**Two-person diving bell with a force-feedback manipulator arm**

**Who needs it**
- An offshore diving contractor that inspects and repairs subsea oilfield equipment too deep for divers. The crew stay dry at atmospheric pressure; the pilot must see and feel the work.

**Volume and cost**
- Two a year. Premium product: safety comes before cost.

**Crew and depth**
- 914 m of seawater, 9.2 MPa outside.
- Forward view at least 650 mm across; windows to ASME PVHO-1.
- Entry at least 430 mm clear, opened by one person with at most 100 N.
- Seating carries 1,800 N.
- 120 h of emergency life support and telephone for two, without the main supply.

**Handling**
- At most 5.5 t in air, 2.8 m wide and 3.2 m high.
- Hangs from the ship's two-leg bridle, whose eyes take 32 mm pins. Either leg alone must hold the bell at 2 g.
- Stands on a deck rolling 15°.

**At work**
- Carries its own 120 V DC supply, 10 kW with everything running.
- Holds any height up to 20 m above the seabed, whatever the ship's heave.
- Steadies itself on rails of 89 mm pipe.

**Arm**
- Reach at least 1.4 m from the shoulder.
- Moves 29.5 kg at full reach; holds 445 N at the palm.
- Grips objects up to 90 mm with 1,000 N.
- At full payload the pilot's hand carries at most 50 N.

**If power fails**
- The arm keeps its position and load.
- The crew can free the bell from whatever it holds or hangs on, and surface unaided.

**Maker**
- A subsea equipment builder with plate, pipe and sheet-metal shops, coded welders, machining, electronics and painting. Suppliers cast, forge, mould, press, heat-treat and plate.

The designer's answer:

## What sets the sizes

Three cases govern: 9.2 MPa on every dry space, 2 g on one bridle leg, and 29.5 kg in the fingers with the arm level. Loss of power must leave the crew in control, so every release works by hand.

## Keeping 9.2 MPa out

| Choice | Taken | Alternative, and why it loses |
|---|---|---|
| Cabin | Sphere, 1,829 mm outside, 25.4 mm wall: 9.2 × 914.5 / (2 × 25.4) = 166 MPa | A cylinder of that diameter has twice the stress, so needs about 51 mm |
| Forward window | Acrylic dome, 65 mm thick: 9.2 × 473 / (2 × 65) = 33 MPa, in compression | A flat disc at that stress is about 225 mm thick, with one face in tension |
| Batteries | Two steel pods below | In the cabin, 20 lead-acid batteries take crew room and give off hydrogen |

Each hemisphere is four gores and a crown, so no pressing is a full hemisphere. Plate 101.6 mm thick reinforces the dome and hatch openings. The dome's seat leaves 764 mm clear, the hatch 480 mm.

The sea shuts the hatch. Two dogs hold it against cabin overpressure, and a relief valve opens at 0.05 bar. Two torsion springs carry 238 N m of an estimated 270 N m.

The pods are 508 mm pipe with a 12.7 mm wall: 9.2 × 254 / 12.7 = 184 MPa. Six ring frames, 270 mm apart, keep them round.

## Floating, hanging and standing

Four fairing sectors hold 1.07 m³ of foam at 385 kg/m³, which lifts 1.07 × (1,025 − 385) = 685 kg. A 634 kg clump weight hangs on two wires 24.4 m long. On the seabed it anchors the buoyant bell, so the ship's wire can go slack. Thrusters alone would spend battery power to hold height. The winch needs 634 × 9.81 × 0.12 = 746 N m in air and is rated 800.

The bell hangs by two pairs of padeyes. With a crew of 160 kg, one pair at 2 g carries 6,460 × 9.81 × 2 = 127 kN; its 32 mm pin is rated 150 kN, and the cheeks bear 125 MPa. The pipe rings round the hull are guards only.

The skids' outer edges are 617 mm off centre. At 15° the bell tips only if its centre of gravity is above 617 / tan 15° = 2.3 m; even the sphere's centre is at 1.53 m.

## An arm that can feel

An electric elbow at 65°/s with a 3,000 rpm motor needs 277:1 gearing, whose friction hides the load. Oil at 21 MPa drives each joint without a further reducer, and the pressure across the actuator measures the load.

The elbow, roll and wrist use vanes. The elbow gives 21 × (43² − 20²) / 2 × 52 = 791 N m before friction. Stretched to the shoulder's 1,480 N m, it would be 109 mm wide and push its shaft sideways with 21 × 63 × 109 = 144 kN. Azimuth and shoulder therefore use racks on both sides of a pinion, whose separating forces cancel: 2 × 14.8 kN × 27 mm = 802 N m before friction, with two such units at the shoulder.

The needs below assume a level arm in air and a load gripped 40 mm behind the fingertips. Estimated masses are 18 kg for the upper arm, 14 kg for the forearm and 13 kg for wrist and hand.

| Axis | Needed, N m | Rated, N m |
|---|---|---|
| Azimuth, same force sideways | 460 | 490 |
| Shoulder | 810 | 980 |
| Elbow | 456 | 495 |
| Roll, hand fully bent aside | 104 | 120 |
| Wrist yaw and pitch | 109 | 140 |

With 445 N at the palm, the shoulder needs 980 of 1,480 N m at stall and the elbow 540 of 705. The wrist's 17 mm hexagon sees about 227 MPa in shear at 210 N m, so its rotor is hardened. The mount's two M20 release bolts, 70 mm apart, carry about 20 kN each, or 85 MPa at the thread.

To close, the grip's piston pulls with 21 × π/4 × (22² − 12²) = 5.6 kN. The cranks turn this into 5,600 / 2 × 26 / 55 = 1,320 N at each finger before friction. The fingers stay parallel and open to 108 mm.

The master arm is a third of the slave's length and returns an eighteenth of its force. At a thirteenth, the pilot's hand would carry about 40 N reflected and 16 N of the master's own weight, 56 N in all.

## Pieces for two bells a year

| Family | Material | Process | What it asks of the shape |
|---|---|---|---|
| Gores, crowns | S355 | Flame-cut, hot-pressed, welded | One radius; root gaps |
| Dome collar, hatch seat | S355 | Cut from plate | 0.4 mm to grind off after welding |
| Hatch dish, pod ends, gas spheres | S355 | Spun | Round blanks |
| Skids, legs, braces | S355 | Sawn; braces coped | Stock sections |
| Bumper and lifting rings | S355 pipe | Rolled in halves | One radius |
| Fairing | HDPE | Rotationally moulded | 6 mm wall, rounded edges |
| Cabin furniture | Mostly 5052-H32 | Laser-cut, folded | Open bends |
| Upper arm, forearm, actuator housings | 6061-T6 | Milled or turned | Access from few sides |
| Racks, pinions | 16MnCr5 | Turned, teeth cut, case-hardened | Ground running faces |
| Elbow and wrist rotors | Stainless 420 | Turned, milled, hardened, plated | Hexagon drives |

Dies for castings would not pay at this volume. Dome, batteries, winch, pump, thrusters, valves, sensors and most seals are bought.

## Power, lines and a dead bell

Two strings of ten 12 V, 90 Ah batteries hold 21.6 kWh. Pump 4 kW, thrusters 4.4, lamps 1 and the 24 V converter 0.5 make 9.9 kW.

Cables enter through two plates, aft and at the keel. Seven tubes have their own hull valves. Hoses pass through the arm's hollow links, with free loops at the elbow and wrist. Case drains have a separate return with no control valve in it.

Without supply, port locks shut the actuators. A hand pump releases the arm, the claw or the lifting pins, or cuts the clump's wires. The ship's cable ends below the lifting ring in a plug that pulls apart at 200 N. With a pod flooded, about (290 − 260) × 9.81 = 290 N of lift is left, which 0.5% more weight than the estimated 6.3 t would use up.

For 120 h, two people need 7,200 l of oxygen at 60 l/h; the spheres store 8,500 l. Three tins of lithium hydroxide absorb 12 kg of carbon dioxide at 0.10 kg/h without a blower. The telephone has its own battery.

## Building and servicing it

1. Weld the base and the hull. Grind the sealing faces last.
2. Slide in the battery trays and fit the deck machinery.
3. Bolt the hull to its legs; fit out the cabin through the dome opening.
4. Fit the hatch, whose dogs come in through the dome opening, then the dome, fairing, cage, lamps and sensors.
5. Build the arm on the bench and hang it on its release bolts.
6. Connect, fill, bleed, zero and trim.

Batteries slide out once the clamped pod caps are off. The arm comes off as one unit.

## Check against the brief

| Target | Verdict |
|---|---|
| 914 m | To be tested; the hatch seat is highest, at an estimated 235 MPa |
| View 650 mm, PVHO-1 | View met, 764 mm; windows to be certified |
| Entry 430 mm, 100 N | Opening met, 480 mm; effort to be tested |
| Seating 1,800 N | Met: 136 MPa with the load across mid-span, below the sheet's minimum yield of 159 MPa |
| 120 h emergency | Met for oxygen, 141 h, and telephone, about 240 h at its battery's rated capacity if it sends 5 min an hour. Not shown for the absorbent: the tins alone give 12 / 0.10 = 120 h with nothing in hand, so their uptake in a cold cabin must be tested or a fourth tin drawn. Survival suits, water and food aren't in the model yet |
| 120 V, 10 kW | Met: 10,000 / 120 = 83 A, from two strings fused at 100 A each; running time at that load to be tested |
| 5.5 t | **Missed**: about 6.3 t with foam and clump. The sphere and pods need stronger steel and thinner walls, to be worked out; foam shrinks with them |
| 2.8 × 3.2 m | Met: 2.47 × 2.88 m |
| One bridle leg at 2 g | Met at the pin, 127 of 150 kN; the padeyes' welds to be proof-tested |
| Deck at 15° | Met against tipping at a steady 15°; rolling motion and sliding to be tested. Wet steel can slip at tan 15° = 0.27, so the skids have four lashing eyes. Without any friction, the two on one side share 6,460 × 9.81 × sin 15° = 16.4 kN |
| 20 m above seabed | Wire long enough, 24.4 m; the bell's buoyancy to be tested |
| 89 mm rail | Fit met: the claw's 100 mm bore alone would leave 11 mm of play, so both jaws have rubber pads 7 mm thick. They leave 100 − 2 × 7 = 86 mm, less than the 88 mm of a rail 1% undersize; hold to be tested |
| Reach 1.4 m | Met: 1.63 m |
| 29.5 kg; 445 N | 445 N met at stall. 29.5 kg not yet shown: azimuth has only 6% in hand, and the elbow 8% on estimated masses. The links must be weighed; if they are heavier, the elbow needs a wider vane |
| Grip 90 mm, 1,000 N | Opening met, 108 mm; force to be tested with friction |
| Pilot's hand 50 N | Met with the estimated masses: 40 × 13 / 18 + 16 = 45 N. The feel is fainter than at a thirteenth; to be tested |
| Arm holds without power | To be tested for leakage |
| Free itself and surface | To be tested: about 290 kg buoyant without the clump |
| Two a year; premium cost | Processes suit; not costed |

Of these trade-offs I accept only the trim; the others stay open:
- A flooded pod takes about 260 kg of that 290 kg. Some of the weight saved in the walls must stay as lift, though the clump then holds less firmly.
- Afloat, the hatch sill is only about 25 mm above still water, so the hatch opens on deck only. Until the ship lifts them aboard, the crew stay shut in and live on the 120 h stores. The contractor has yet to say whether that will do; if not, the hatch needs a higher sill or the bell more lift.
- The bell trims about 2° bow down.
- The wrist's cheeks can touch if yaw and pitch both overrun to their stops. The cheeks must be cut back or the stops brought in before release.

The model that follows still has the heavy walls. Their steel and thickness, and the lift to keep from them, must be settled and drawn before release for building.

design.py (build123d, millimetres) builds the pieces and their assembly, and ends with product, the parts list, where each made piece names the folder of its shop programs. Its other words: bodies: what moves as one, the first standing still; joins: how the copies of a body hold; joints: a tree, each at 0 in the pose drawn; stops: copies that meet at the end of a range; loops: pins that close a linkage; couples: gears, screws, belts and cables; springs: their two ends; cables: drawn only; order: each copy with the way it comes from, and how far; show: about six seconds of the product at work; yearly: how many are made in a year; spec: the ratings, loads, sizes and flows of such a product; drives: what moves each axis; tools: tool points with their payload; balances: it walks, flies, swims or balances. Part 1 of 8:

FILE: design.py
"""ARMS I: a two-person, one-atmosphere diving bell with a hydraulic master-slave arm. x is forward, y to port."""
import math
from contextlib import contextmanager

from build123d import *


# ---------------------------------------------------------------- stock and standards
T3, T5, T6, T8, T10, T13, T16, T19, T25, T38, T102, T152 = 3.04, 4.76, 6.35, 7.94, 9.53, 12.7, 15.88, 19.05, 25.4, 38.1, 101.6, 152.4  # inch plate
PITCH = {3: 0.5, 4: 0.7, 5: 0.8, 6: 1, 8: 1.25, 10: 1.5, 12: 1.75, 16: 2, 20: 2.5, 22: 1.5, 24: 3, 25: 1.5, 35: 1.5, 36: 1.5, 50: 1.5}  # ISO 261
CLEAR = {3: 3.4, 4: 4.5, 5: 5.5, 6: 6.6, 8: 9, 10: 11, 12: 13.5}  # ISO 273
HEAD = {3: (5.5, 2.5), 4: (7, 3), 5: (8.5, 4), 6: (10, 5), 8: (13, 6), 10: (16, 8), 12: (18, 10)}  # ISO 4762: head, key; all are A4-100, and every screw and nut is set with thread locker
ROOT_GAP = 0.1  # between pieces that are welded
PLAY = 0.05  # of a running or sliding fit, off the shaft
PRESS, HONED_PRESS = 0.06, 0.04  # of a bearing's outer ring in aluminium, off the bore; bushes and shaft seals bring their own oversize, and their seats are H7
LEAD_IN = 0.5
PLATED = 0.02  # nickel on the shafts that the sea wets
FACED = 0.4  # ground off a sealing face once its welds are done
WELD_BEVEL, ROOT_EASE = 30, (1.8, 4)  # of a butt that is welded right through, and its lead-in for the backing ring; the weld's metal isn't drawn
GROOVE = {2.5: (3.15, 2), 1.5: (2, 1.2)}  # O-ring cord: width, depth
FACE_CORD, FACE_GROOVE, FACE_SEAL_OUT = 2.5, (3.175, 2), 3.75  # O-ring under a cover: its groove, and how far from the chamber
FITTING, FITTING_UP = {6: (8, 6), 10: (13, 10), 12: (16, 12), 22: (27, 24), 25: (32, 12)}, 10


def polar(r, angle):
    return r * math.cos(math.radians(angle)), r * math.sin(math.radians(angle))


def circle_of(count, pcd, first=0):
    return [polar(pcd / 2, first + 360 * k / count) for k in range(count)]


def grid(us, vs):
    return [(u, v) for u in us for v in vs]


def both(size):
    return (-size, size) if size else (0,)


def mirrored(*points):
    return [(u, side) for u, v in points for side in (v, -v)]


# ---------------------------------------------------------------- pressure hull (heights from its centre)
HULL_R, HULL_Z = 914.5, 1530
HULL_WALL = T25  # its butts are gouged to a double V as they are fitted, welded right through from both sides and radiographed
CROWN_R, GORE_SPAN, GORE_GAP = 560, 89.975, 0.25  # each hemisphere is four gores and a crown, with root gaps
PORT_D, PORT_DIP, PORT_IN, PORT_OUT, PORT_CLEAR = 280, 18, 872, 948, 152
WINDOW_D, WINDOW_T, SEAT_RUN_ON = 184, 40, 4  # ASME PVHO-1 90 degree cone, Di/Df 1.08
PORT_BOLTS = circle_of(8, 236, 22.5)
DOME_CLEAR_R, DOME_R, DOME_WALL, DOME_SECTOR = 394, 473, 65, 150
COLLAR_R, COLLAR_X, SEAT_R, RETAINER_R, DOME_SEAL_R = 490, 742, 565, 505, 430
SEAT_RING_T = T102 - FACED
SEAT_X = COLLAR_X + SEAT_RING_T
DOME_BASE_R, DOME_RISE = polar(DOME_R, 90 - DOME_SECTOR / 2)
SEAT_BOLTS, RETAINER_BOLTS = circle_of(24, 1074, 7.5), circle_of(16, 966, 11.25)
DOME_CLIP = (46, 30)
SEAT_T, SEAT_BORE_R, BEARING_GASKET = T25, 382, 0.8  # ASME PVHO-1, Di/Df 1.03: the cone runs on 12 past the acrylic, which slides in 3 at 914 m
EDGE_CORD, CUSHION_CORD, CUSHION_UP, DOME_SQUEEZE = 10, 7, 16, 0.18  # the retainer presses a seal and a cushion ring on the dome, by 10% still at 0 C
HATCH_CLEAR_R, HATCH_SEAT_R, HATCH_SEAT_Z, HATCH_R, HATCH_SEAL_R = 240, 320, 815, 290, 255  # the hull thrusts at the seat's middle, 235 MPa at 914 m
HATCH_Z, DOVETAIL = HATCH_SEAT_Z + SEAT_RING_T, 76
HATCH_DISH = (400, T19, 37.5, PORT_D + 2 * ROOT_GAP)  # inner radius, wall, half angle, centre hole
RIM_T, RIM_BORE_R, HATCH_PORT_UP, HATCH_PORT_T = T38, 236, 124, 54  # the dish butts on rim and insert, welded from both sides, 210 MPa at 914 m
RIM_HOLES, HATCH_RIM_HOLES = circle_of(4, 400, 45), circle_of(4, 552, 45)  # hold the rims of pod caps and hatch on the mill, clear of their seals
HINGE_X, HINGE_UP, HINGE_Y, HINGE_D, HATCH_OPEN = -340, 95, 160, 20, 100
HINGE_ARM_R, HATCH_STOP = 25, (70, 41)  # the stop as seen from the open arm
CATCH_AT, CATCH_D, CATCH_STROKE, CATCH_L = (50, 0), 12, 12, 36  # a plunger rides on the hinge arm and springs into it when the hatch is open
HANDLE, HANDLE_D, HANDLE_BEND, HANDLE_XS = [(0, -70), (70, -70), (70, 70), (0, 70)], 16, 32, (263, 90)  # one outside, one inside
SPRING_WIRE, SPRING_R, SPRING_COILS, SPRING_PITCH, SPRING_WOUND = 12, 58, 9.5, 13, 120  # two, each 119 N m at 700 MPa, against the hatch's 270
SPRING_LEG, SPRING_LEVER, SPRING_LEAVES, SPRING_BAR_D, SLEEVE_D = 88, 70, 41, 25, 96  # the lifting leg leaves the coil at that angle
DOG_R, DOG_POST_D, DOG_W, DOG_T, DOG_NOSE, DOG_HANDLE, DOG_OPEN = 204, 40, 48, T19, 66, 112, 120  # worked by hand inside, by a spanner outside
DOG_BORE, DOG_HEX, DOG_HEAD, DOG_POST_UP, DOG_SEALS = 28, 24, (32, 14), 94, (70, 80)
WAVE_WASHER, END_WASHER_D = (28.5, 40, 2.6), 34  # 1.6 thick and 3.2 high when free, as fitted
BOSS_HOLE, BOSS_D, BOSS_UP = 25, 50, 24  # a boss is set into its hole and welded all round
HATCH_VALVE_ANGLE, HATCH_VALVE_BEARING = 27, 22  # the equalising valve and the cabin's relief valve
HULL_VALVE_RISE, HULL_VALVE_BEARINGS = 6, range(34, -9, -7)  # on the port gore: a row at the crew's shoulder, levers 100 apart
DOG_RAMP, DOG_GAP = (9.5, 1.6), 0.6  # run and rise; the dogs squeeze the 50 Shore seal 11%, the sea 20%
PAD_L, PAD_W, GUSSET_Y, GUSSET_T = 150, 140, 57, T10
PAD_BOLTS = grid(both(55), both(42))
TANK_R, TANK_OUT, TANK_UP, TANK_BEARING = 305, 1270, 50, 161
TANK_WALL, TANK_PORT_ANGLE = T13, 40
TANK_CLEAR, TANK_LUG, TANK_BOLTS, BACKING_W, BACKING_WALL = 8, (936, 110, 190), [(954, 128), (971, 170)], 25, 3
TANK_AWAY, TANK_RISE = math.hypot(TANK_OUT, TANK_UP), math.degrees(math.atan2(TANK_UP, TANK_OUT))
TANK_LUG_TURNS, DOUBLER, DOUBLER_ANGLE = (45, 135, 225, 315), (TANK_R + ROOT_GAP, T8, 12, 0), 29  # four lugs in an X, on doublers clear of the seam, take a knock from any side edgewise
PADEYE, PADEYE_R, PADEYE_GAP, LIFT_PIN_D = (385, 985), 55, 40, 32  # two clevises for the lifting wire's bridle; either bears 2 g alone, 126 kN

# ---------------------------------------------------------------- guard cage and fairing (radius, height from the hull's centre)
STRUT_D, STRUT_WALL, STRUT_BEARINGS = 82.55, T5, (45, 135)
BUMPER_D, LIFT_RING_D, RING_WALL = 88.9, 101.6, 4  # guards, welded airtight: the bell hangs by its padeyes
STRUT_FOOT, BUMPER, STRUT_KNEE, LIFT_RING = (1035, 267), (1192, 600), (1155, 750), (530, 1300)
COPE_GAP, COPE_SHORT = 0.35, 24
TAPE_T, TAPE_SPAN, TAPE_BEARINGS = 4, 11, (-122, -100, -77, -12, 5)
FAIRING = [(865, 340), (985, 340), (1120, 590), (1120, 705), (545, 1175), (480, 1175), (480, 805), (700, 620)]
FAIRING_NOTCH, FAIRING_WALL, FAIRING_CORNER, FAIRING_EDGE = 29, 6, 20, 12
FAIRING_SPAN = (180 - FAIRING_NOTCH) / 2  # two sectors a side
FAIRING_TABS, FAIRING_BOLT_R, FOAM_WAYS = (-32, 0, 32), 912, ((900, 50), (1120, 20))  # height and diameter of the filling hole and the vent
# Each sector is shaken full of 10 mm macrospheres (56% at 210 kg/m3), and microsphere epoxy (44% at 600 kg/m3) is drawn in between them under vacuum
INSERT_D, INSERT_L, FAIRING_STAY, STAY_BOLT_Z, STAY_TURN = 24, 110, (T16, 63.5), 1030, 6  # each sector is bolted by four inserts that are potted in its foam
NOTCH_BRACE, NOTCH_BRACE_BEARING = (T6, 101.6), 18
BEACON_OUT = 415  # a strobe on a stay shines out between fairing and lifting ring, 0.3 m above the water when the bell floats
CABLE_PLUG_AT = (410, 115)  # beside the strobe; tall enough for its cable to pass over the fairing
LAMP_UP, LAMP_TOE_IN, LAMP_DIP, CLAMP_EAR, CLAMP_BOSS = 115, 55, 20, 54, 62
CAMERA_BEARING, CAMERA_OUT, CAMERA_UP, STROBE_OUT, TRANSDUCER_OUT = -17, 1000, 700, 900, 740

# ---------------------------------------------------------------- base
POD_D, POD_Y, POD_AFT, POD_FORE = 508, 490, -920, 970
POD_WALL, POD_FRAMES, FRAME_R, FRAME_SEAT = T13, 6, 208, 196  # rounded on its frames to 0.5%, it first yields at 17 MPa, against 9.2 MPa at 914 m
POD_RIM_R, POD_SEAL_R, POD_CORD = 264, 249, 5
BAND_FLANK, BAND_ANGLE = 8, 20  # the cones that the V-band wedges on
POD_DISH, POD_VENT_ANGLE, BAND_SCREW = (370, T16, 40, 0), 26, (POD_RIM_R + 13, 5)  # 230 MPa at the dish's edge at 914 m
SKID, SKID_AFT = (254, 71, T5, 1900), -1030  # channel: width, height, wall, length
POD_RAIL, POD_RAIL_AFT, POD_GLAND_X = (127, 40, T6, 1650), -720, -800
TRAY_W, TRAY_H, TRAY_L, TRAY_BOLTS = 280, 90, 1970, grid((1625,), both(35))  # the batteries lie right aft, to trim the bell against its dome and arm
TRAY_END_H, FUSE_UP, ISOLATOR_UP, TRAY_RAIL = 180, 140, 50, (127, 48, 3, POD_RAIL[3])
POD_PURGE_X, POD_PLATE, POD_PLATE_X = -620, (185, 90, 1.52), 25
BATTERY, BATTERY_COUNT, BATTERY_STEP = (160, 262, 280), 10, 163
POD_Z = SKID[1] + math.sqrt((POD_D / 2) ** 2 - (SKID[0] / 2 - SKID[2]) ** 2)  # each pod nests in its skid
RAIL_TOP = POD_Z + math.sqrt((POD_D / 2) ** 2 - (POD_RAIL[0] / 2 - POD_RAIL[2]) ** 2) + POD_RAIL[1]
TRAY_Z = POD_Z - FRAME_SEAT + TRAY_RAIL[1]
LEG_X, LEG_D, LEG_WALL, FOOT_Z = 640, 88.9, T6, 840
LEG_OUT, LEG_BEARING, LEG_L = math.hypot(LEG_X, POD_Y), math.degrees(math.atan2(POD_Y, LEG_X)), FOOT_Z - T13 - RAIL_TOP
BRACE_D, BRACE_WALL, SIDE_BRACE_Z, END_BRACE_Z = 50.8, T5, 715, 780
CROSS_BEAM, CROSS_X = (50.8, T5, 1100), 510  # square tube: side, wall, length
DECK_L, DECK_TOP = 1640, POD_Z + T10 / 2
CLUMP, CLUMP_X, CLUMP_Z, WIRE_L, TERMINAL_UP, CHOCK_X = (1270, 420), -115, 30, 24400, 70, 450  # 635 kg
WIRE_D, FALLS = 6, [(115, -15.5), (-115, 15.5)]  # two wires from one drum turn the clump fore and aft before it reaches the skids
FAIRLEADS = [(CLUMP_X + x, y) for x, y in FALLS]
DRUM_R, DRUM_W, SHEAVE_R, SHEAVE_UP = 120, 58, 80, 102  # the last of nine layers of wire; the fleet angle is 2.3 degrees at most
DRUM_UP, WINCH_CHEEK, WINCH_MOTOR = SHEAVE_UP + SHEAVE_R + DRUM_R, (34, 50), (130, 260)
WINCH_BOLTS, FAIRLEAD_D = circle_of(2, 106.4), 70  # SAE J744 A flange
DECK_WINDOWS = [(-470, -230, 95, 185), (170, 410, -170, 170), (-745, -535, -185, -105), (-745, -535, 105, 185)]
LADDER_D, LADDER_WALL, LADDER_Y, LADDER_BEND = 31.75, 3, 113, 100
LADDER = [(880, 50), (1020, 250), (1020, RAIL_TOP - LADDER_D / 2), (CROSS_X - 30, RAIL_TOP - LADDER_D / 2)]
RUNG_Z = 300
POST_D, POST_WALL, POST_BEND, POST_FOOT, POST_BEARING = 38.1, 3, 115, (850, 450), 51
POST = [(0, 0), (490, 0), (490, 560)]
THRUSTER_X, THRUSTER_Y, THRUSTER_UP, MOTOR_D, MOTOR_ENDS = -505, 665, 110, 205, (-395, 60)
GUARD_D, GUARD_WALL, GUARD_L, GUARD_AFT, GUARD_BOLTS = 432, 5, 70, 270, circle_of(4, 170)
PROPELLER_D, BLADE_ANGLE, MOTOR_DOME = 350, 15, 65  # pitch 0.59 diameters: it takes the motor's 24 N m at 900 rpm
JUNCTION, JUNCTION_AT, JUNCTION_WALL, JUNCTION_FLOOR = (500, 250, 90), (-6, -730, 555), 20, 14
LID_BOLTS = grid([(k - 4.5) * 53 for k in range(10)], both(115)) + grid(both(238.5), (-69, -23, 23, 69))
JUNCTION_HANGERS, JUNCTION_HANGER_UP, HANGER_W = 150, 65, 80
LID_PANEL, LID_PLATE, LID_PLATE_AT = (456, 208), (70, 90), (-30, 0)
JUNCTION_GLANDS, CONDUIT_GLANDS, GLAND_OUT = (-60, 0, 60), (100, 140), 55
SHELF, SONAR_AT = (254, 70, T6, 400), (940, 555)
SHELF_X, SHELF_TOP = LEG_X + LEG_D / 2, 815
ANODES, ANODE_UP = (320, 1500), 38
LASHING_EYES, LASHING_EYE_UP = (100, 1800), 34  # for shackles with a 19 mm pin
GRABBER_AT, GRABBER_STROKE, CLAW_X, CLAW_R = (660, 6, 668), 200, 370, 50  # the stowed second arm
JAW_UP, PADDLE_T, CLAW_BOLT_L = 16, 14, 40  # the claw hangs on the rod's paddle by two release bolts
JAW_PAD_T = 7  # takes up the play on an 88.9 mm rail
PADDLE_TOP = JAW_UP + T13 + PADDLE_T

# ---------------------------------------------------------------- cabin
FLOOR, FLOOR_Z, BEARER_X = (1000, 700), 900, 250
FLOOR_BOLTS = grid(both(BEARER_X), both(335))
BENCH, BENCH_X = (280, 600, 220), -100  # depth, width, height
BENCH_BOLTS = grid(both(BENCH[0] / 2 + 24), both(240))
STANDBY_Y, PHONE_BATTERY = 120, (145, 280, 70)  # the standby battery lies under the port seat, the telephone's own on the panel
TIN, TIN_COUNT, TIN_PLAY = (150, 230, 205), 3, 1  # the reserve of lithium hydroxide, which slides out from under the starboard seat
TIN_STEP = TIN[0] + TIN_PLAY
CRADLE, CRADLE_Y, CRADLE_BOLTS = (TIN_COUNT * TIN_STEP, 270, 60), -295, grid((-175, 25), both(127))  # inside length, width, height
STRAP_W, STRAP_T, BUCKLE = 25, 1.5, (32, 45, 12)
CONSOLE, CONSOLE_X = (250, 540, 480), -380
CONSOLE_BOLTS = grid((36,), (-220, 0, 220))
CARD, CARD_STEP, CARD_COUNT, CARD_UP = (100, 80, 1.6), 26.6, 7, 120
CARD_HOLES = grid(both(45), both(35))
CARD_PLUGS = {"J1": (33, -32), "J2": (-36, 34), "J3": (-24, 34), "J4": (-36, -34), "J5": (-45, 24), "J6": (33, 32)}
TERMINALS, TERMINALS_UP = (130, 148, 55), 283  # two rails of 28 double-deck terminals, 5.2 apart
PANEL, PANEL_AT, PANEL_BOLTS = (136, 380, 720), (225, 440), grid((122,), (-160, -40, 80, 160))  # beside the crew's knees, to port
PEDESTAL, PEDESTAL_AT, PEDESTAL_BEARING, PEDESTAL_BOLTS = (140, 80, 730), (225, -285), 60, grid((-25, 25), both(25))
MASTER_UPPER, MASTER_FORE, MASTER_HAND, MASTER_STEP, MASTER_W = 180, 235, 108, 62, 60  # a third of the arm's lengths
STOP_BUTTON_AT, BATTERY_SWITCH_AT, CONSOLE_WAY, FLOOR_WAY = (-95, 665), (-10, 665), (0, 400), (-302, 100)

# Bought equipment on feet: half the bolt spacing each way, thread, thickness of the foot
FEET = {"Winch frame": (130, 72, 10, 13), "Hydraulic pump": (150, 120, 8, 11), "Compensator": (75, 75, 8, 11), "Thruster motor": (45, 115, 10, 13),
        "Contactor": (0, 42, 5, 5), "Fuse block": (0, 70, 5, 5), "Thruster controller": (0, 80, 5, 5), "Anode": (60, 0, 6, 6), "Strobe": (0, 52, 6, 6),
        "Scrubber": (85, 235, 5, 6), "Depth gauge": (0, 76, 5, 6.5), "Switch box": (0, 85, 5, 6.5), "Air bottle": (120, 82, 5, 6.5), "Release pump": (60, 0, 5, 5),
        "Joystick": (52, 0, 5, 5), "Lock valve": (0, 36, 5, 5), "Servo valve": (11.9, 13.1, 4, 12), "Valve pack": (70, 115, 8, 11), "Arm connector": (0, 36, 5, 5),
        "Terminal block": (72, 0, 5, 6), "Converter": (0, 85, 5, 6.5), "Oxygen regulator": (0, 44, 5, 6.5), "Standby battery": (0, 172, 5, 5), "Battery fuse": (42, 0, 5, 6),
        "Pod contactor": (42, 0, 5, 6), "Return valve": (0, 36, 5, 5), "Cable plug": (0, 34, 6, 6),
        "Lifting pin": (0, 40, 8, 11), "Lead block": (100, 40, 10, 13), "Gas monitor": (0, 76, 5, 6.5), "Telephone": (0, 85, 5, 6.5), "Telephone transducer": (0, 40, 6, 6),
        "Telephone battery": (55, 148, 5, 6.5)}
DECK_UNITS = {"Winch frame": (-640, 0), "Hydraulic pump": (290, 0), "Valve pack": (660, 0)}
LEAD_BLOCKS, RESERVOIR, BOX_COMPENSATOR = [(x - SHEAVE_R, y) for x, y in FAIRLEADS], (-110, 135), (-335, -135)  # the junction box shares no oil with the hydraulics
DECK_FEET = [*DECK_UNITS.items(), *grid(["Lead block"], LEAD_BLOCKS), *grid(["Compensator"], (RESERVOIR, BOX_COMPENSATOR))]
JUNCTION_UNITS = [("Contactor", (-130, 0)), ("Contactor", (-55, 0)), ("Fuse block", (20, 0)), ("Thruster controller", (115, 0))]
FLOOR_UNITS = {"Release pump": (380, 215), "Joystick": (380, 80), "Standby battery": (BENCH_X, STANDBY_Y)}
PANEL_UNITS = {"Depth gauge": (-95, 535), "Gas monitor": (95, 535), "Switch box": (-95, 385), "Telephone": (95, 385), "Oxygen regulator": (95, 665), "Telephone battery": (0, 200)}
CONSOLE_UNITS = {"Converter": (155, 395), "Contactor": (-90, 395)}
BOTTLES = grid(both(172), (240,))
# Bought rotary drives: case diameter, case length, flange thickness, half the bolt spacing, thread
MASTER_DRIVE, MASTER_WRIST_DRIVE = (90, 54, 8, 20, 6), (60, 48, 8, 20, 6)
PAN_DRIVE, LIFT_DRIVE, CLAW_DRIVE = (100, 90, 12, 28, 6), (110, 110, 16, 38, 10), (70, 26, 13, 24, 8)
DRIVE_GAP = 0.5
TILT_BRACKET, TILT_W = (70, 62), 90

# ---------------------------------------------------------------- main arm: skeleton
ARM_X, ARM_Y, BOX_Z, SHOULDER_Z = 900, -950, 838, 693
UPPER_L, FORE_L, HAND_L = 548, 715, 365
SHOULDER_POSE, ELBOW_POSE, PITCH_POSE = -7, 92.5, -6.5  # from plumb, from straight, from straight
AZIMUTH_RANGE, SHOULDER_RANGE, ELBOW_RANGE, ROLL_RANGE, YAW_RANGE, PITCH_RANGE = (-60, 60), (-20, 100), (0, 120), (-90, 90), (-60, 60), (-50, 50)
# mount and shoulder box
BOX = (160, 148, 174)
MOUNT_BOLTS, RELEASE_BOLTS, CONNECTOR_AT = grid(both(52), (32, 142)), grid((-345,), (52, 122)), (-265, 62)
OUTRIGGER_XS, OUTRIGGER_ROOTS = (486, 605), ((-440, -290), (-360, -230))
SIDE_COVER, SIDE_COVER_AT = (116, 132, 88), (6, 88)
SIDE_BOLTS, HOSE_WAY, LOCK_INLET, COUPLING_L = grid(both(47), both(55)), (44, 54), 38, 24
DRAIN_AT, DRAIN_D = (-150, 150), 3  # the case drain's own coupling, through the mount beam, and its hose down the arm
PORT_LOCK_T, SHOULDER_LOCK_T = 15, 20  # sandwich valves that shut both sides of an actuator when the supply falls
PLATE_T, PLATE_BOLTS = 16, grid((-60, 0, 60), both(71.5))
SPINDLE_D, SPINDLE_BEARING, SPINDLE_BOLTS, SPINDLE_BEARING_ZS = 50, (50, 80, 20), circle_of(6, 78), (8, 130)  # ISO 355 32010
YOKE, YOKE_TOP = (110, 140, 55), BOX_Z - 15 - SHOULDER_Z
YOKE_BOLTS, YOKE_DOWELS = grid(both(36), (88, 117)), grid(both(45), (102.5,))
YOKE_SEAL_R = 25.25  # shuts the spindle's oil-filled bore
VALVE_BOLTS, VALVE_T, VALVE_Z, MANIFOLD, MANIFOLD_PORTS = grid(both(24), both(14)), 27, 29, (120, 55, 42), (-36, -12, 12, 36)
# twin-rack actuator, 745 N m at 21 MPa: one for azimuth, two for the shoulder
MODULE, TEETH, BACKLASH, RACK_GAPS, PISTON_D = 3, 18, 0.15, 24, 30
PITCH_R = MODULE * TEETH / 2
RACK_HOUSING, RACK_Z = (156, 126, 68), 34
RACK_STROKE, OVERTRAVEL = (PITCH_R * math.radians(angle) for angle in (60, 5))
BARREL_D, BARREL_L, BARREL_THREAD, BARREL_SPIGOT, CAP_T, CAP_SPIGOT = 50, 100, 36, 15, 14, 9
CAP_BOSS = (16, 8)
PISTON_L, PISTON_SUNK, PISTON_SEAL, PISTON_SCREW, BONDED_SEAL = 17, 6.5, 6, [(0, 8)], (5.7, 9, 1)
CUSHION_D, CUSHION_L, BLEED_Z = 5.8, 6, 87  # the piston's nose throttles the cap's port over the last 13 degrees
RACK_HALF = round(RACK_HOUSING[0] / 2 + BARREL_L - CAP_SPIGOT - RACK_STROKE - OVERTRAVEL - PISTON_L, 1)
PINION_BEARING, DRIVE_HEX = (35, 62, 18), 30  # ISO 355 32007
CAP_BOLTS, COVER_BOLTS, HOUSING_BOLTS = circle_of(6, 40), circle_of(6, 76, 30), grid(both(45), both(50))
GALLERY, FEED_X, CAP_PORT, CASE_DRAIN = (52, 56), 58, 7, (55, -18)
POT_D, POT_BOLTS, POT_LONG, POT_FLAT, POT_LEAD_X = 36, circle_of(2, 24, 90), 40, 12, 21
SEALING_WASHER = (3.6, 7.5, 1)
# upper arm
CHEEK_Y, FLANGE_Z, FLANGE = 50, -185, (124, 152, 18)
CHEEK_BOLT_XS, FLANGE_BOLTS = (-32, 0, 32), grid(both(34), both(34))
UPPER_BOX, UPPER_STEP, UPPER_END = (100, 127), -335, -425
UPPER_FLOOR, UPPER_VALVES_Z = 36, -275
UPPER_COVER_BOLTS, ELBOW_CHEEK_BOLTS = grid(both(55), (-222, -275, -327)), grid(both(24), (-368, -408))
ELBOW_CHEEK_T, ELBOW_CHEEK_R = 38, 44
# manifolds for servo valves with the port face of ISO 10372-01
VALVE_PORT_R, VALVE_PORT_D, VALVE_BODY = 6.1, 3.8, (34, 18, 38)
UPPER_MANIFOLD, FOREARM_MANIFOLD = (88, (-27, 27)), (106, (-35, 0, 35))  # length, places of the valves
SUBPLATE_W, SUBPLATE_T, SUBPLATE_BOLTS = 72, 22, [(13.5, 31), (-13.5, -31)]
SUPPLY_V, SUPPLY_Z, SERVICE_V, SERVICE_Z, BANJO_UP = 7, 14, 24.5, 6, 10
TRUNK, HOSE_CLIP, HOSE_CLIP_X = 4, (25, 29, 15, 22), 36  # hoses and cable from the middle of their way; the clip's bore, outside, width and reach
# vane actuators: hub radius, tip radius, width, vane thickness, root fillet, chamber corner, half swing
ELBOW_VANE = (20, 43, 52, 14, 10, 5, 65)  # 791 N m at 21 MPa, of which its bushes take 48
ROLL_VANE = (22, 48, 10, 14, 10, 3.3, 95)  # 191 N m
WRIST_VANE = (12, 38, 16.5, 12, 5, 3.3, 65)  # 225 N m, of which its bushes and shoulder seals take 11
PITCH_VANE = (*WRIST_VANE[:-1], 55)  # the same rotor in a shorter chamber, which stops the hand before its fittings meet the fork
VANE_SLOT, SIDE_SLOT = (6.6, 4), 3.5  # for the seal in its tip: width, depth; depth of the round-bottomed slots in its sides and behind its hub
SEAL_SUNK, SEAL_PROUD = 2.85, 0.4
ELBOW_COVER_T, SEA_SEAL_W, LEAD_GROOVE_W = 23, 4, 7
ELBOW_BUSH, WRIST_BUSH, STUB_BUSH = (35, 42, 12), (20, 26, 8), (15, 17, 8)  # at stall a vane loads them with 80 MPa, of 140 allowed
# A shoulder seal at each end of a hub closes the journal and the hub's face out to the vane and hub seals. It keeps the pressure off both faces,
# so that the rotor has no thrust, and centres it; the bush behind it is drained
ELBOW_SHOULDER, WRIST_SHOULDER, SHOULDER_PROUD = (35, 41, 3.2), (20, 24, 2.2), 0.35  # bore, outside, depth of the recess
NOSE_X, NOSE_BOLTS, ELBOW_PORTS, ELBOW_PLUG, ELBOW_WAY_L, NECK_WAY_X = 80, grid(both(14), both(42)), (10, 64), (-44, 0), 70, 110
ELBOW_OUTLINE = [(NOSE_X, -57), (NOSE_X, 57), (-46, 57, 54), (-46, -57, 54)]
ELBOW_BOLTS, ELBOW_DOWELS = mirrored((-27, 22), (26, 47), (54, 22)), mirrored((-17, 39), (46, 42))
RING_POT = (62, 54, 10)  # diameter, bolt circle, width
# forearm, along x from the elbow
NECK_D, DRUM_D, DRUM_X, DRUM_SPIGOT, DRUM_WALL_X, DRUM_FACE_X, ROLL_COVER_D = 130, 160, 126, 140, 220, 282, 150
ROLL_BEARING, ROLL_BOLTS, NECK_SCREWS = (35, 62, 14), circle_of(12, 128, 15), 8  # ISO 15 7007
DRUM_END, ROLL_SEA_SEAL, ROLL_SLEEVE = 294, (45, 62, 7), (35, 45, 8)  # a seal outboard of each bearing keeps it in the case drain's oil
ROLL_DRAIN_R, ROLL_DRAIN_BEARING, CROSSING_SEAL = 60, 240, (9, 1.2)  # the oil way to both, and its O-ring's recess under the cover
FOREARM_X, FORK_X, FOREARM_W, FORK_GAP = 315, 585, 96, 53.5
FOREARM_BAY, FOREARM_FLOOR, FOREARM_VALVES_X, FOREARM_WAY = (350, 520), -40, 459, (-16, 14)
FOREARM_PLATE, FOREARM_PLATE_X, FOREARM_PLATE_BOLTS = (50, 40), 555, grid(both(18), (0,))
FORK_BOLTS, BAY_BOLTS = grid((535, 570), both(30)), grid((335,), both(36))
WRIST_CHEEK_T, WRIST_HEX, DISC_D, DISC_BOLTS = 24, 17, 62, circle_of(8, 50, 22.5)
BLOCK_X, BLOCK_R, WRIST_COVER_T, WRIST_COVER_BACK = 47, 52, 16, 22
WRIST_BOLTS, WRIST_DOWELS, WRIST_SUNK = mirrored((-13.8, 24), (-4, 38.5), (30, 38.5), (43.7, 21)), mirrored((44.5, 39.5)), (13.5, 8.2)  # centred on the oil's 64 kN, 8 kN a screw
WRIST_PLATE, WRIST_PLATE_BOLTS, YAW_CAP = (-48, 16, -14, 48), grid((-42, -26, 10), (-8, 42)) + grid((-42,), (9, 25)), (70, 64)
YAW_FACE = Plane((0, 0, WRIST_COVER_T - BLOCK_R), (0, -1, 0), (0, 0, -1))
PITCH_FACE = Plane((0, BLOCK_R - WRIST_COVER_T, 0), (0, 0, 1), (0, 1, 0))
WRIST_WAY, WRIST_CHAMBERS = (-18, 18), ((YAW_FACE, WRIST_VANE, 10.5), (PITCH_FACE, PITCH_VANE, 16.5))  # face, sizes, place of the ports
# hand, along x from the wrist
PALM_X, PALM_FACE, PALM_H = 96, 146, 35
CHEEK_HEAD, CHEEK_NECK = ((-40, 28), 42, 36), ((44, 58), 16, 10)  # ends, half height, corner radius
PALM_BOLTS, HAND_PLATE_BOLTS, GLAND_BOLTS = grid((108, 134), both(20)), grid((120, 137), both(22)), grid(both(13), both(16))
GRIP_BORE, GRIP_ROD, GRIP_STROKE, GRIP_PISTON_X = 22, 12, 12.7, 115.3  # 1100 N at the fingers
PIVOT_X, CRANK_Y, LINK_Y, LINK_L, CRANK_ARM, DRAG_L = 200, 40, 74, 55, 26, 24
PIN_D, PIVOT_D, BUSH = 8, 14, (10, 14, 9.5)
TIGHT_PIN, RUNNING_PIN = PIN_D - 0.02, PIN_D + 0.03  # reamed
FINGER_TIP, FINGER_SLOT = (9, 12), 21  # the fingers are pinned

# ---------------------------------------------------------------- features
WAYS = {"+x": (1, 0, 0), "-x": (-1, 0, 0), "+y": (0, 1, 0), "-y": (0, -1, 0), "+z": (0, 0, 1), "-z": (0, 0, -1)}
FACING = {"+x": Rot(0, 90, 0), "-x": Rot(0, -90, 0), "+y": Rot(-90, 0, 0), "-y": Rot(90, 0, 0), "+z": Rot(0, 0, 0), "-z": Rot(180, 0, 0)}
ALONG_X = Plane.YZ.location  # a piece's z along x, its x along y
UPRIGHT, FLIPPED, HERE = Rot(90, 0, 0), Rot(180, 0, 0), Location()
BELOW = (Align.CENTER, Align.CENTER, Align.MAX)
CENTRE = [(0, 0)]


def spots(way, level, points=CENTRE):
    """Places on the face that looks that way, each with z out of the face; points give the other two coordinates."""
    k = "xyz".index(way[1])
    return [Pos(*p[:k], level, *p[k:]) * FACING[way] for p in points]


def shifted(points, du, dv):
    return [(u + du, v + dv) for u, v in points]


def across(axis, level):
    return {"x": Plane.YZ.offset(level), "y": Plane.XZ.offset(-level), "z": Plane.XY.offset(level)}[axis]


def rect(u0, u1, v0, v1, r=0):
    return [(u0, v0, r), (u1, v0, r), (u1, v1, r), (u0, v1, r)]


def centred(length, width, r=0):
    return rect(-length / 2, length / 2, -width / 2, width / 2, r)


def rounded_path(corners, closed=True):
    """Lines through the corners (u, v) or (u, v, radius), with an arc at each that has a radius."""
    points, stops = [Vector(*c[:2]) for c in corners], []
    for k, (p, c) in enumerate(zip(points, corners)):
        if len(c) < 3 or not c[2]:
            stops.append([p])
            continue
        a, b = (points[k - 1] - p).normalized(), (points[(k + 1) % len(points)] - p).normalized()
        half = math.acos(a.dot(b)) / 2
        stops.append([p + a * c[2] / math.tan(half), p + (a + b).normalized() * c[2] * (1 / math.sin(half) - 1), p + b * c[2] / math.tan(half)])
    edges = []
    for k, stop in enumerate(stops):
        if len(stop) == 3:
            edges.append(Edge.make_three_point_arc(*stop))
        following = stops[(k + 1) % len(stops)][0]
        if (closed or k + 1 < len(stops)) and (following - stop[-1]).length > 1e-6:
            edges.append(Edge.make_line(stop[-1], following))
    return Wire(edges)


def outline(corners):
    return Face(rounded_path(corners))


def pad(axis, low, high, corners, mode=Mode.ADD):
    with BuildSketch(across(axis, low)) as section:
        add(outline(corners))
    extrude(section.sketch, high - low, dir=WAYS["+" + axis], mode=mode)


def pocket(axis, low, high, corners):
    pad(axis, low, high, corners, Mode.SUBTRACT)


def boss(axis, low, high, d, points=CENTRE, bore=0, mode=Mode.ADD):
    with BuildSketch(across(axis, low)) as section:
        with Locations(*points):
            Circle(d / 2)
            if bore:
                Circle(bore / 2, mode=Mode.SUBTRACT)
    extrude(section.sketch, high - low, dir=WAYS["+" + axis], mode=mode)


def hexagon(flats, first=0):
    return circle_of(6, flats / math.cos(math.radians(30)), first)


def hex_end(low, high, flats):
    """Six flats milled on a shaft's end."""
    with BuildSketch(across("z", low)) as waste:
        Circle(flats)
        add(outline(hexagon(flats - PLAY)), mode=Mode.SUBTRACT)
    extrude(waste.sketch, high - low, dir=(0, 0, 1), mode=Mode.SUBTRACT)


def turned(profile):
    """Revolves (radius, z) corners about z."""
    with BuildSketch(Plane.XZ) as section:
        add(outline(profile))
    revolve(section.sketch, Axis.Z)


def groove(r, z, bore, cord=2.5):
    """Corners of an O-ring groove centred at z, with z rising, on a radius r that runs in that bore."""
    width, depth = GROOVE[cord]
    return [(r, z - width / 2), (bore / 2 - depth, z - width / 2), (bore / 2 - depth, z + width / 2), (r, z + width / 2)]


def low_end(r, z, size=LEAD_IN):
    return [(r - size, z), (r, z + size)]


def high_end(r, z, size=LEAD_IN):
    return [(r, z - size), (r - size, z)]


def drilled(places, d, depth):
    with Locations(*places):
        Cylinder(d / 2, depth, align=BELOW, mode=Mode.SUBTRACT)


def tap_drill(m):
    return math.floor((m - PITCH[m]) * 10 + 0.51) / 10


def tapped(places, m, depth):
    """Blind threads, drilled two pitches deeper."""
    drilled(places, m, depth)
    drilled(places, tap_drill(m), depth + 2 * PITCH[m])


def oil_port(places, m, depth):
    """A fitting's thread, drilled on to that depth."""
    drilled(places, m, FITTING[m][1] + 1.5 * PITCH[m])
    drilled(places, tap_drill(m), depth)


def counterbored(places, m, depth, sunk):
    drilled(places, CLEAR[m], depth)
    drilled(places, HEAD[m][0] + 1.5, sunk)


def feet_of(name, place=HERE):
    du, dv = FEET[name][:2]
    return [place * Pos(u, v) for u, v in grid(both(du), both(dv))]


def dish(radius, wall, half_angle, hole):
    """A spun spherical cap about the origin, its pole on -z."""
    with BuildSketch(Plane.XZ) as section:
        Circle(radius + wall)
        Circle(radius, mode=Mode.SUBTRACT)
        add(outline([(0, 0), (0, -2 * radius), polar(2 * radius, half_angle - 90)]), mode=Mode.INTERSECT)
        add(outline(rect(hole / 2, 2 * radius, -2 * radius, 0)), mode=Mode.INTERSECT)
    revolve(section.sketch, Axis.Z)


def dish_rim(radius, wall, half_angle, hole):
    """From the cap's centre of curvature to the plane that it stands on."""
    return polar(radius, half_angle)[0]


def channel(width, height, wall, length):
    w = width / 2
    pad("x", 0, length, [(-w, 0), (w, 0), (w, height), (w - wall, height), (w - wall, wall), (wall - w, wall), (wall - w, height), (-w, height)])


def bend_radius(t):
    return round(1.6 * t)


def folded(line, t, width):
    """A strip along y, bent square at the corners of its middle line (x, z)."""
    points = [Vector(*p) for p in line]
    ways = [(b - a).normalized() for a, b in zip(points, points[1:])]
    lefts = [Vector(-w.Y, w.X) * t / 2 for w in ways]
    sides = []
    for s in (1, -1):
        side = [(*tuple(points[0] + lefts[0] * s)[:2], 0)]
        for k in range(1, len(ways)):
            inner = ways[k - 1].cross(ways[k]).Z * s > 0
            side.append((*tuple(points[k] + (lefts[k - 1] + lefts[k]) * s)[:2], bend_radius(t) + (0 if inner else t)))
        sides.append(side + [(*tuple(points[-1] + lefts[-1] * s)[:2], 0)])
    pad("y", -width / 2, width / 2, sides[0] + sides[1][::-1])


def bent_tube(line, radius, d, wall):
    path = rounded_path([line[0], *[(*p, radius) for p in line[1:-1]], line[-1]], closed=False)
    with BuildSketch(Plane(path @ 0, (0, 0, 1), path % 0)) as section:
        Circle(d / 2)
        Circle(d / 2 - wall, mode=Mode.SUBTRACT)
    sweep(section.sketch, path)


def hull_cut(offset):
    """Diameter at which a plate is cut to meet the hull, that far from the hull's centre."""
    return 2 * math.sqrt((HULL_R + ROOT_GAP) ** 2 - offset ** 2)


def slope(a, b):
    return math.degrees(math.atan2(b[1] - a[1], b[0] - a[0]))


def vane_cut(low, sizes, play=PLAY):
    """Mills a rotor's turned disc down to hub and vane, and slots the vane's tip and sides for its seal."""
    hub, tip, width, thick, root = sizes[:5]
    with BuildSketch() as keep:
        Circle(hub - play)
        Rectangle(tip + 5, thick, align=(Align.MIN, Align.CENTER))
        fillet([v for v in keep.vertices() if 0 < v.X < hub], root)
    with BuildSketch(across("z", low)) as waste:
        Circle(tip + 2)
        add(keep.sketch, mode=Mode.SUBTRACT)
    extrude(waste.sketch, width, mode=Mode.SUBTRACT)
    pocket("z", low, low + width, rect(tip - VANE_SLOT[1], tip, *both(VANE_SLOT[0] / 2)))
    for near, far in ((low - VANE_SLOT[0], low + SIDE_SLOT), (low + width - SIDE_SLOT, low + width + VANE_SLOT[0])):
        pocket("x", hub, tip, rect(*both(VANE_SLOT[0] / 2), near, far, VANE_SLOT[0] / 2))


def vane_seal(sizes):
    """One piece round a vane's tip and both its sides."""
    hub, tip, width = sizes[:3]
    half = [(tip - VANE_SLOT[1], SEAL_SUNK), (hub, SEAL_SUNK), (hub, -SEAL_PROUD), (tip + SEAL_PROUD, -SEAL_PROUD)]
    with BuildPart() as seal:
        pad("z", 0, T5, half + [(x, width - y) for x, y in half[::-1]])
    return seal.part


def hub_seal(sizes):
    """The strip between the two chambers, behind the hub."""
    with BuildPart() as strip:
        pad("z", 0, T5, rect(-sizes[0] - SEAL_SUNK, SEAL_PROUD - sizes[0], 0, sizes[2] + SEAL_PROUD))
    return strip.part


def seal_seat(low):
    return Pos(0, T5 / 2, low) * UPRIGHT


def vane_chamber(face, sizes):
    """The fan that a vane sweeps, sunk into a face about its x. Its rim runs on into both flanks, so that the vane stops flat on them."""
    hub, tip, width, thick, root, corner, swing = sizes
    apex, rim = -thick / 2 / math.sin(math.radians(swing)), swing + math.degrees(math.asin(thick / 2 / tip))
    with BuildSketch(face) as fan:
        Circle(tip - corner)
        add(outline([(apex, 0), *shifted([polar(3 * tip, a) for a in (-swing, 0, swing)], apex, 0)]), mode=Mode.INTERSECT)
        Circle(hub)
        fillet([v for v in fan.vertices() if 1 < abs(v.Y) < hub + 1], root)
        SlotArc(Edge.make_three_point_arc(*[polar(tip - corner, a) for a in (-rim, 0, rim)]), 2 * corner)
        add(outline(rect(-hub - SIDE_SLOT, 0, *both(VANE_SLOT[0] / 2), VANE_SLOT[0] / 2)))
    extrude(fan.sketch, width, dir=-face.z_dir, mode=Mode.SUBTRACT)


def sealed_area(sizes):
    """What the O-ring round a vane's chamber encloses: a fan, or a circle where the vane swings far."""
    hub, tip = sizes[0] + SIDE_SLOT + 3, sizes[1] + FACE_SEAL_OUT
    apex = -hub / math.sin(math.radians(55))
    with BuildSketch(mode=Mode.PRIVATE) as area:
        Circle(tip)
        if sizes[-1] < 90:
            add(outline([(apex, 0, hub), *shifted([polar(3 * tip, a) for a in (-55, 0, 55)], apex, 0)]), mode=Mode.INTERSECT)
            fillet([v for v in area.vertices() if abs(v.Y) > hub], 8)
    return area.face()


def face_groove(level, sizes):
    line, (width, depth) = sealed_area(sizes).outer_wire(), FACE_GROOVE
    with BuildSketch(across("z", level)) as track:
        add(Face(line.offset_2d(width / 2)))
        add(Face(line.offset_2d(-width / 2)), mode=Mode.SUBTRACT)
    extrude(track.sketch, depth, dir=(0, 0, 1), mode=Mode.SUBTRACT)


def gear_outline():
    """Involute teeth, 20 degrees, one centred on x."""
    base, tip, root = PITCH_R * math.cos(math.radians(20)), PITCH_R + MODULE, PITCH_R - 1.25 * MODULE
    involute = lambda r: math.degrees(math.tan(math.acos(base / r)) - math.acos(base / r))
    half = lambda r: math.degrees((math.pi * MODULE - 2 * BACKLASH) / 4 / PITCH_R) + involute(PITCH_R) - involute(max(r, base))
    radii, edges = [base + (tip - base) * (k / 5) ** 1.5 for k in range(6)], []
    for k in range(TEETH):
        at = lambda r, side, k=k: Vector(*polar(r, 360 * k / TEETH + side * half(r)))
        edges += [Edge.make_line(at(root, -1), at(base, -1)), Edge.make_spline([at(r, -1) for r in radii]), Edge.make_three_point_arc(at(tip, -1), at(tip, 0), at(tip, 1)),
                  Edge.make_spline([at(r, 1) for r in radii[::-1]]), Edge.make_line(at(base, 1), at(root, 1)),
                  Edge.make_three_point_arc(at(root, 1), at(root, 0, k + 0.5), at(root, -1, k + 1))]
    return Face(Wire(edges))


# ================================================================ pressure hull
def hull_plating(inner_r, outer_r, arc):
    """The upper shell between two distances from the upright axis, centred on x."""
    with BuildSketch(Plane.XZ.rotated((0, 0, -arc / 2))) as section:
        Circle(HULL_R)
        Circle(HULL_R - HULL_WALL, mode=Mode.SUBTRACT)
        add(outline(rect(inner_r, outer_r, GORE_GAP / 2, 2 * HULL_R)), mode=Mode.INTERSECT)
    revolve(section.sketch, Axis.Z, arc)


def make_plain_gore():
    with BuildPart() as gore:
        hull_plating(CROWN_R + ROOT_GAP, 2 * HULL_R, GORE_SPAN)
    return gore.part


HULL_BOSSES = [Rot(0, 0, bearing) * Rot(0, 90 - HULL_VALVE_RISE, 0) * Pos(0, 0, HULL_R) for bearing in HULL_VALVE_BEARINGS]


def make_valve_gore():
    with BuildPart() as gore:
        hull_plating(CROWN_R + ROOT_GAP, 2 * HULL_R, GORE_SPAN)
        drilled([place * Pos(0, 0, 1) for place in HULL_BOSSES], BOSS_HOLE, HULL_WALL + 2)
    return gore.part


def make_dome_gore():
    with BuildPart() as gore:
        hull_plating(CROWN_R + ROOT_GAP, 2 * HULL_R, GORE_SPAN)
        drilled(spots("+x", HULL_R + 1), 2 * (COLLAR_R + ROOT_GAP), HULL_R)
    return gore.part


def make_port_gore():
    with BuildPart() as gore:
        hull_plating(CROWN_R + ROOT_GAP, 2 * HULL_R, GORE_SPAN)
        drilled([Rot(0, 90 - PORT_DIP, 0) * Pos(0, 0, HULL_R + 1)], PORT_D + 2 * ROOT_GAP, 100)
    return gore.part


def make_top_crown():
    with BuildPart() as crown:
        hull_plating(HATCH_SEAT_R + ROOT_GAP, CROWN_R, 360)
    return crown.part


def make_bottom_crown():
    with BuildPart() as crown:
        hull_plating(PORT_D / 2 + ROOT_GAP, CROWN_R, 360)
    return crown.part


def make_dome_collar():
    """Its face is ground flat after welding, as are the hatch's seat and the pods' mouths."""
    with BuildPart() as collar:
        boss("z", 0, SEAT_RING_T, 2 * COLLAR_R, bore=2 * DOME_CLEAR_R)
    return collar.part


def make_collar_flange():
    with BuildPart() as flange:
        boss("z", 0, T19, 2 * SEAT_R, bore=2 * (COLLAR_R + ROOT_GAP))
        drilled(spots("+z", T19, SEAT_BOLTS), 12, T19)
    return flange.part


SEAT_SLOPE = DOME_RISE / DOME_BASE_R
SEAT_CONE = [(DOME_BASE_R, SEAT_T), (SEAT_BORE_R, SEAT_T - (DOME_BASE_R - SEAT_BORE_R) * SEAT_SLOPE)]
SEAL_GROOVE = (9.525, 5.6)  # for the 7 mm cord


def off_dome(gap, up):
    """The place that stands so far off the acrylic, at a height above the seat's face."""
    return math.sqrt((DOME_R + gap) ** 2 - (DOME_RISE - BEARING_GASKET + up) ** 2), up

EDGE_HALF, CUSHION_HALF = (cord * (1 - DOME_SQUEEZE) / 2 for cord in (EDGE_CORD, CUSHION_CORD))
EDGE_SEAL_AT, CUSHION_AT = off_dome(EDGE_HALF, EDGE_HALF), off_dome(CUSHION_HALF, CUSHION_UP)
REBATE_R, REBATE_UP = round(CUSHION_AT[0] + CUSHION_HALF, 1), CUSHION_UP + CUSHION_CORD / 2
RETAINER_LIP_R, RETAINER_MOUTH_R = round(off_dome(1.2, REBATE_UP)[0], 1), round(sum(EDGE_SEAL_AT) + EDGE_HALF * math.sqrt(2), 1)
RETAINER_CONE = [(REBATE_R, RETAINER_MOUTH_R - REBATE_R), (RETAINER_MOUTH_R, 0)]


def seal_groove(r, low, high, width=SEAL_GROOVE[0]):
    """The ring is stretched onto the inner wall, where the sea presses it."""
    boss("z", low, high, 2 * r + width, bore=2 * r - width, mode=Mode.SUBTRACT)


def make_dome_seat():
    with BuildPart() as seat:
        turned([(SEAT_BORE_R, 0), (SEAT_R, 0), (SEAT_R, SEAT_T), *SEAT_CONE])
        seal_groove(DOME_SEAL_R, 0, SEAL_GROOVE[1])
        drilled(spots("+z", SEAT_T, SEAT_BOLTS), CLEAR[12], SEAT_T)
        tapped(spots("+z", SEAT_T, RETAINER_BOLTS), 10, 17)
    return seat.part


def make_bearing_gasket():
    with BuildPart() as gasket:
        turned(SEAT_CONE + shifted(SEAT_CONE[::-1], 0, BEARING_GASKET))
    return gasket.part


def make_dome_retainer():
    """Only its two rubber rings touch the acrylic; its lip overlaps the dome's edge by 4."""
    with BuildPart() as retainer:
        turned([(RETAINER_R, 0), (RETAINER_R, T25), (RETAINER_LIP_R, T25), (RETAINER_LIP_R, REBATE_UP), (REBATE_R, REBATE_UP), *RETAINER_CONE])
        drilled(spots("+z", T25, RETAINER_BOLTS), CLEAR[10], T25)
    return retainer.part


def make_dome_clip():
    with BuildPart() as clip:
        pad("z", 0, T16, centred(*DOME_CLIP, 6))
        drilled(spots("+z", T16), CLEAR[10], T16)
    return clip.part


def make_dome():
    with BuildPart() as dome:
        dish(DOME_R - DOME_WALL, DOME_WALL, DOME_SECTOR / 2, 0)
    return dome.part


WINDOW_SMALL_R = WINDOW_D / 2 - WINDOW_T
PORT_BORE_R = WINDOW_SMALL_R - SEAT_RUN_ON
PORT_INSERT = [(PORT_BORE_R + 25, PORT_IN - PORT_OUT), *low_end(PORT_D / 2, PORT_IN - PORT_OUT, 1), *high_end(PORT_D / 2, 0, 1), (WINDOW_D / 2, 0),
               (PORT_BORE_R, -WINDOW_T - SEAT_RUN_ON), (PORT_BORE_R, PORT_IN - PORT_OUT + 25)]
HATCH_INSERT = [(PORT_BORE_R + 2, -HATCH_PORT_T), *low_end(PORT_D / 2, -HATCH_PORT_T, 1), *PORT_INSERT[3:-1], (PORT_BORE_R, 2 - HATCH_PORT_T)]
WINDOW = [(0, -WINDOW_T), (WINDOW_SMALL_R - PLAY, -WINDOW_T), (WINDOW_D / 2 - 6 - PLAY, -6), *high_end(WINDOW_D / 2 - 6 - PLAY, 0), (0, 0)]
PENETRATORS, PLATE_SEAL_R = circle_of(5, 70), 102


def make_port_insert():
    with BuildPart() as insert:
        turned(PORT_INSERT)
        tapped(spots("+z", 0, PORT_BOLTS), 8, 16)
    return insert.part


def make_hatch_insert():
    with BuildPart() as insert:
        turned(HATCH_INSERT)
        tapped(spots("+z", 0, PORT_BOLTS), 8, 16)
    return insert.part


def make_port_window():
    with BuildPart() as window:
        turned(WINDOW)
    return window.part


def make_penetrator_plate():
    with BuildPart() as plate:
        boss("z", 0, T25, PORT_D)
        drilled(spots("+z", T25, PORT_BOLTS), CLEAR[8], T25)
        drilled(spots("+z", T25, PENETRATORS), 22, T25)
        seal_groove(PLATE_SEAL_R, 0, 0.8 * POD_CORD, T6)
    return plate.part


def make_port_retainer():
    with BuildPart() as retainer:
        boss("z", 0, T13, PORT_D, bore=PORT_CLEAR)
        drilled(spots("+z", T13, PORT_BOLTS), CLEAR[8], T13)
    return retainer.part


def make_hatch_seat():
    with BuildPart() as seat:
        boss("z", 0, SEAT_RING_T, 2 * HATCH_SEAT_R, bore=2 * HATCH_CLEAR_R)
    return seat.part


DOG_POSTS = circle_of(2, 2 * DOG_R, 90)
EQUALISER, RELIEF = (Rot(0, 0, bearing) * Rot(0, 180 - HATCH_VALVE_ANGLE, 0) * Pos(0, 0, sum(HATCH_DISH[:2])) for bearing in both(HATCH_VALVE_BEARING))
DISH_EDGE_UP, DISH_EDGE_R = polar(sum(HATCH_DISH[:2]), HATCH_DISH[2])
RIM_CONE = [(DISH_EDGE_R, RIM_T), (RIM_BORE_R, RIM_T - (DISH_EDGE_R - RIM_BORE_R) * DISH_EDGE_UP / DISH_EDGE_R)]
HATCH_LIP = HATCH_SEAL_R - SEAL_GROOVE[0] / 2
HATCH_UNDERCUT = HATCH_LIP - SEAL_GROOVE[1] / math.tan(math.radians(DOVETAIL))


def make_hatch_rim():
    with BuildPart() as rim:
        turned([(RIM_BORE_R, 0), (HATCH_R, 0), (HATCH_R, RIM_T), *RIM_CONE])
        with BuildSketch(Plane.XZ) as half_dovetail:  # the stretched ring stays behind its lip when the hatch is open
            add(outline([(HATCH_LIP, 0), (HATCH_LIP + SEAL_GROOVE[0], 0), (HATCH_LIP + SEAL_GROOVE[0], SEAL_GROOVE[1]), (HATCH_UNDERCUT, SEAL_GROOVE[1])]))
        revolve(half_dovetail.sketch, Axis.Z, mode=Mode.SUBTRACT)
        drilled(spots("+z", RIM_T, HATCH_RIM_HOLES), CLEAR[6], RIM_T)
    return rim.part


def make_hatch_dish():
    with BuildPart() as cap:
        dish(*HATCH_DISH)
        drilled(spots("+z", 0, DOG_POSTS), DOG_POST_D, sum(HATCH_DISH[:2]))
        drilled([place * Pos(0, 0, 1) for place in (EQUALISER, RELIEF)], 22, HATCH_DISH[1] + 2)
    return cap.part


def swung(point, angle):
    return tuple(Vector(*point).rotate(Axis.Z, angle))[:2]


SPRING_L, SLEEVE_END = SPRING_COILS * SPRING_PITCH, (HINGE_Y - T19 - 0.4) / 2
SPRING_PIN_AT = swung((SPRING_R + (SPRING_WIRE + SPRING_BAR_D) / 2, -SPRING_LEVER), SPRING_LEAVES)
LUG_PINS = [(0, 0), swung(HATCH_STOP, HATCH_OPEN), swung((-SPRING_R - (SPRING_WIRE + HINGE_D) / 2, -SPRING_LEVER), SPRING_LEAVES)]  # hinge, stop, the springs' anchor


def spring_tips(hand):
    """The anchored leg's, then the lifting leg's."""
    return [(*swung((u, -SPRING_LEG), SPRING_LEAVES), z) for u, z in ((-SPRING_R, 0), (SPRING_R, hand * SPRING_L))]


def make_hinge_lug():
    root = -HINGE_X - math.sqrt(HATCH_SEAT_R ** 2 - (HINGE_Y + 0.5) ** 2) - ROOT_GAP
    with BuildPart() as lug:
        pad("z", 0, T19, [(root, -HINGE_UP - 50), (root, -HINGE_UP - 5), (CATCH_AT[0] + 26, 20, 20), (-30, 88, 20), (-78, 88, 20), (-78, 20), (-30, -HINGE_UP - 50)])
        drilled(spots("+z", T19, [CATCH_AT]), 20, T19)
        drilled(spots("+z", T19, LUG_PINS), HINGE_D + 0.5, T19)
    return lug.part
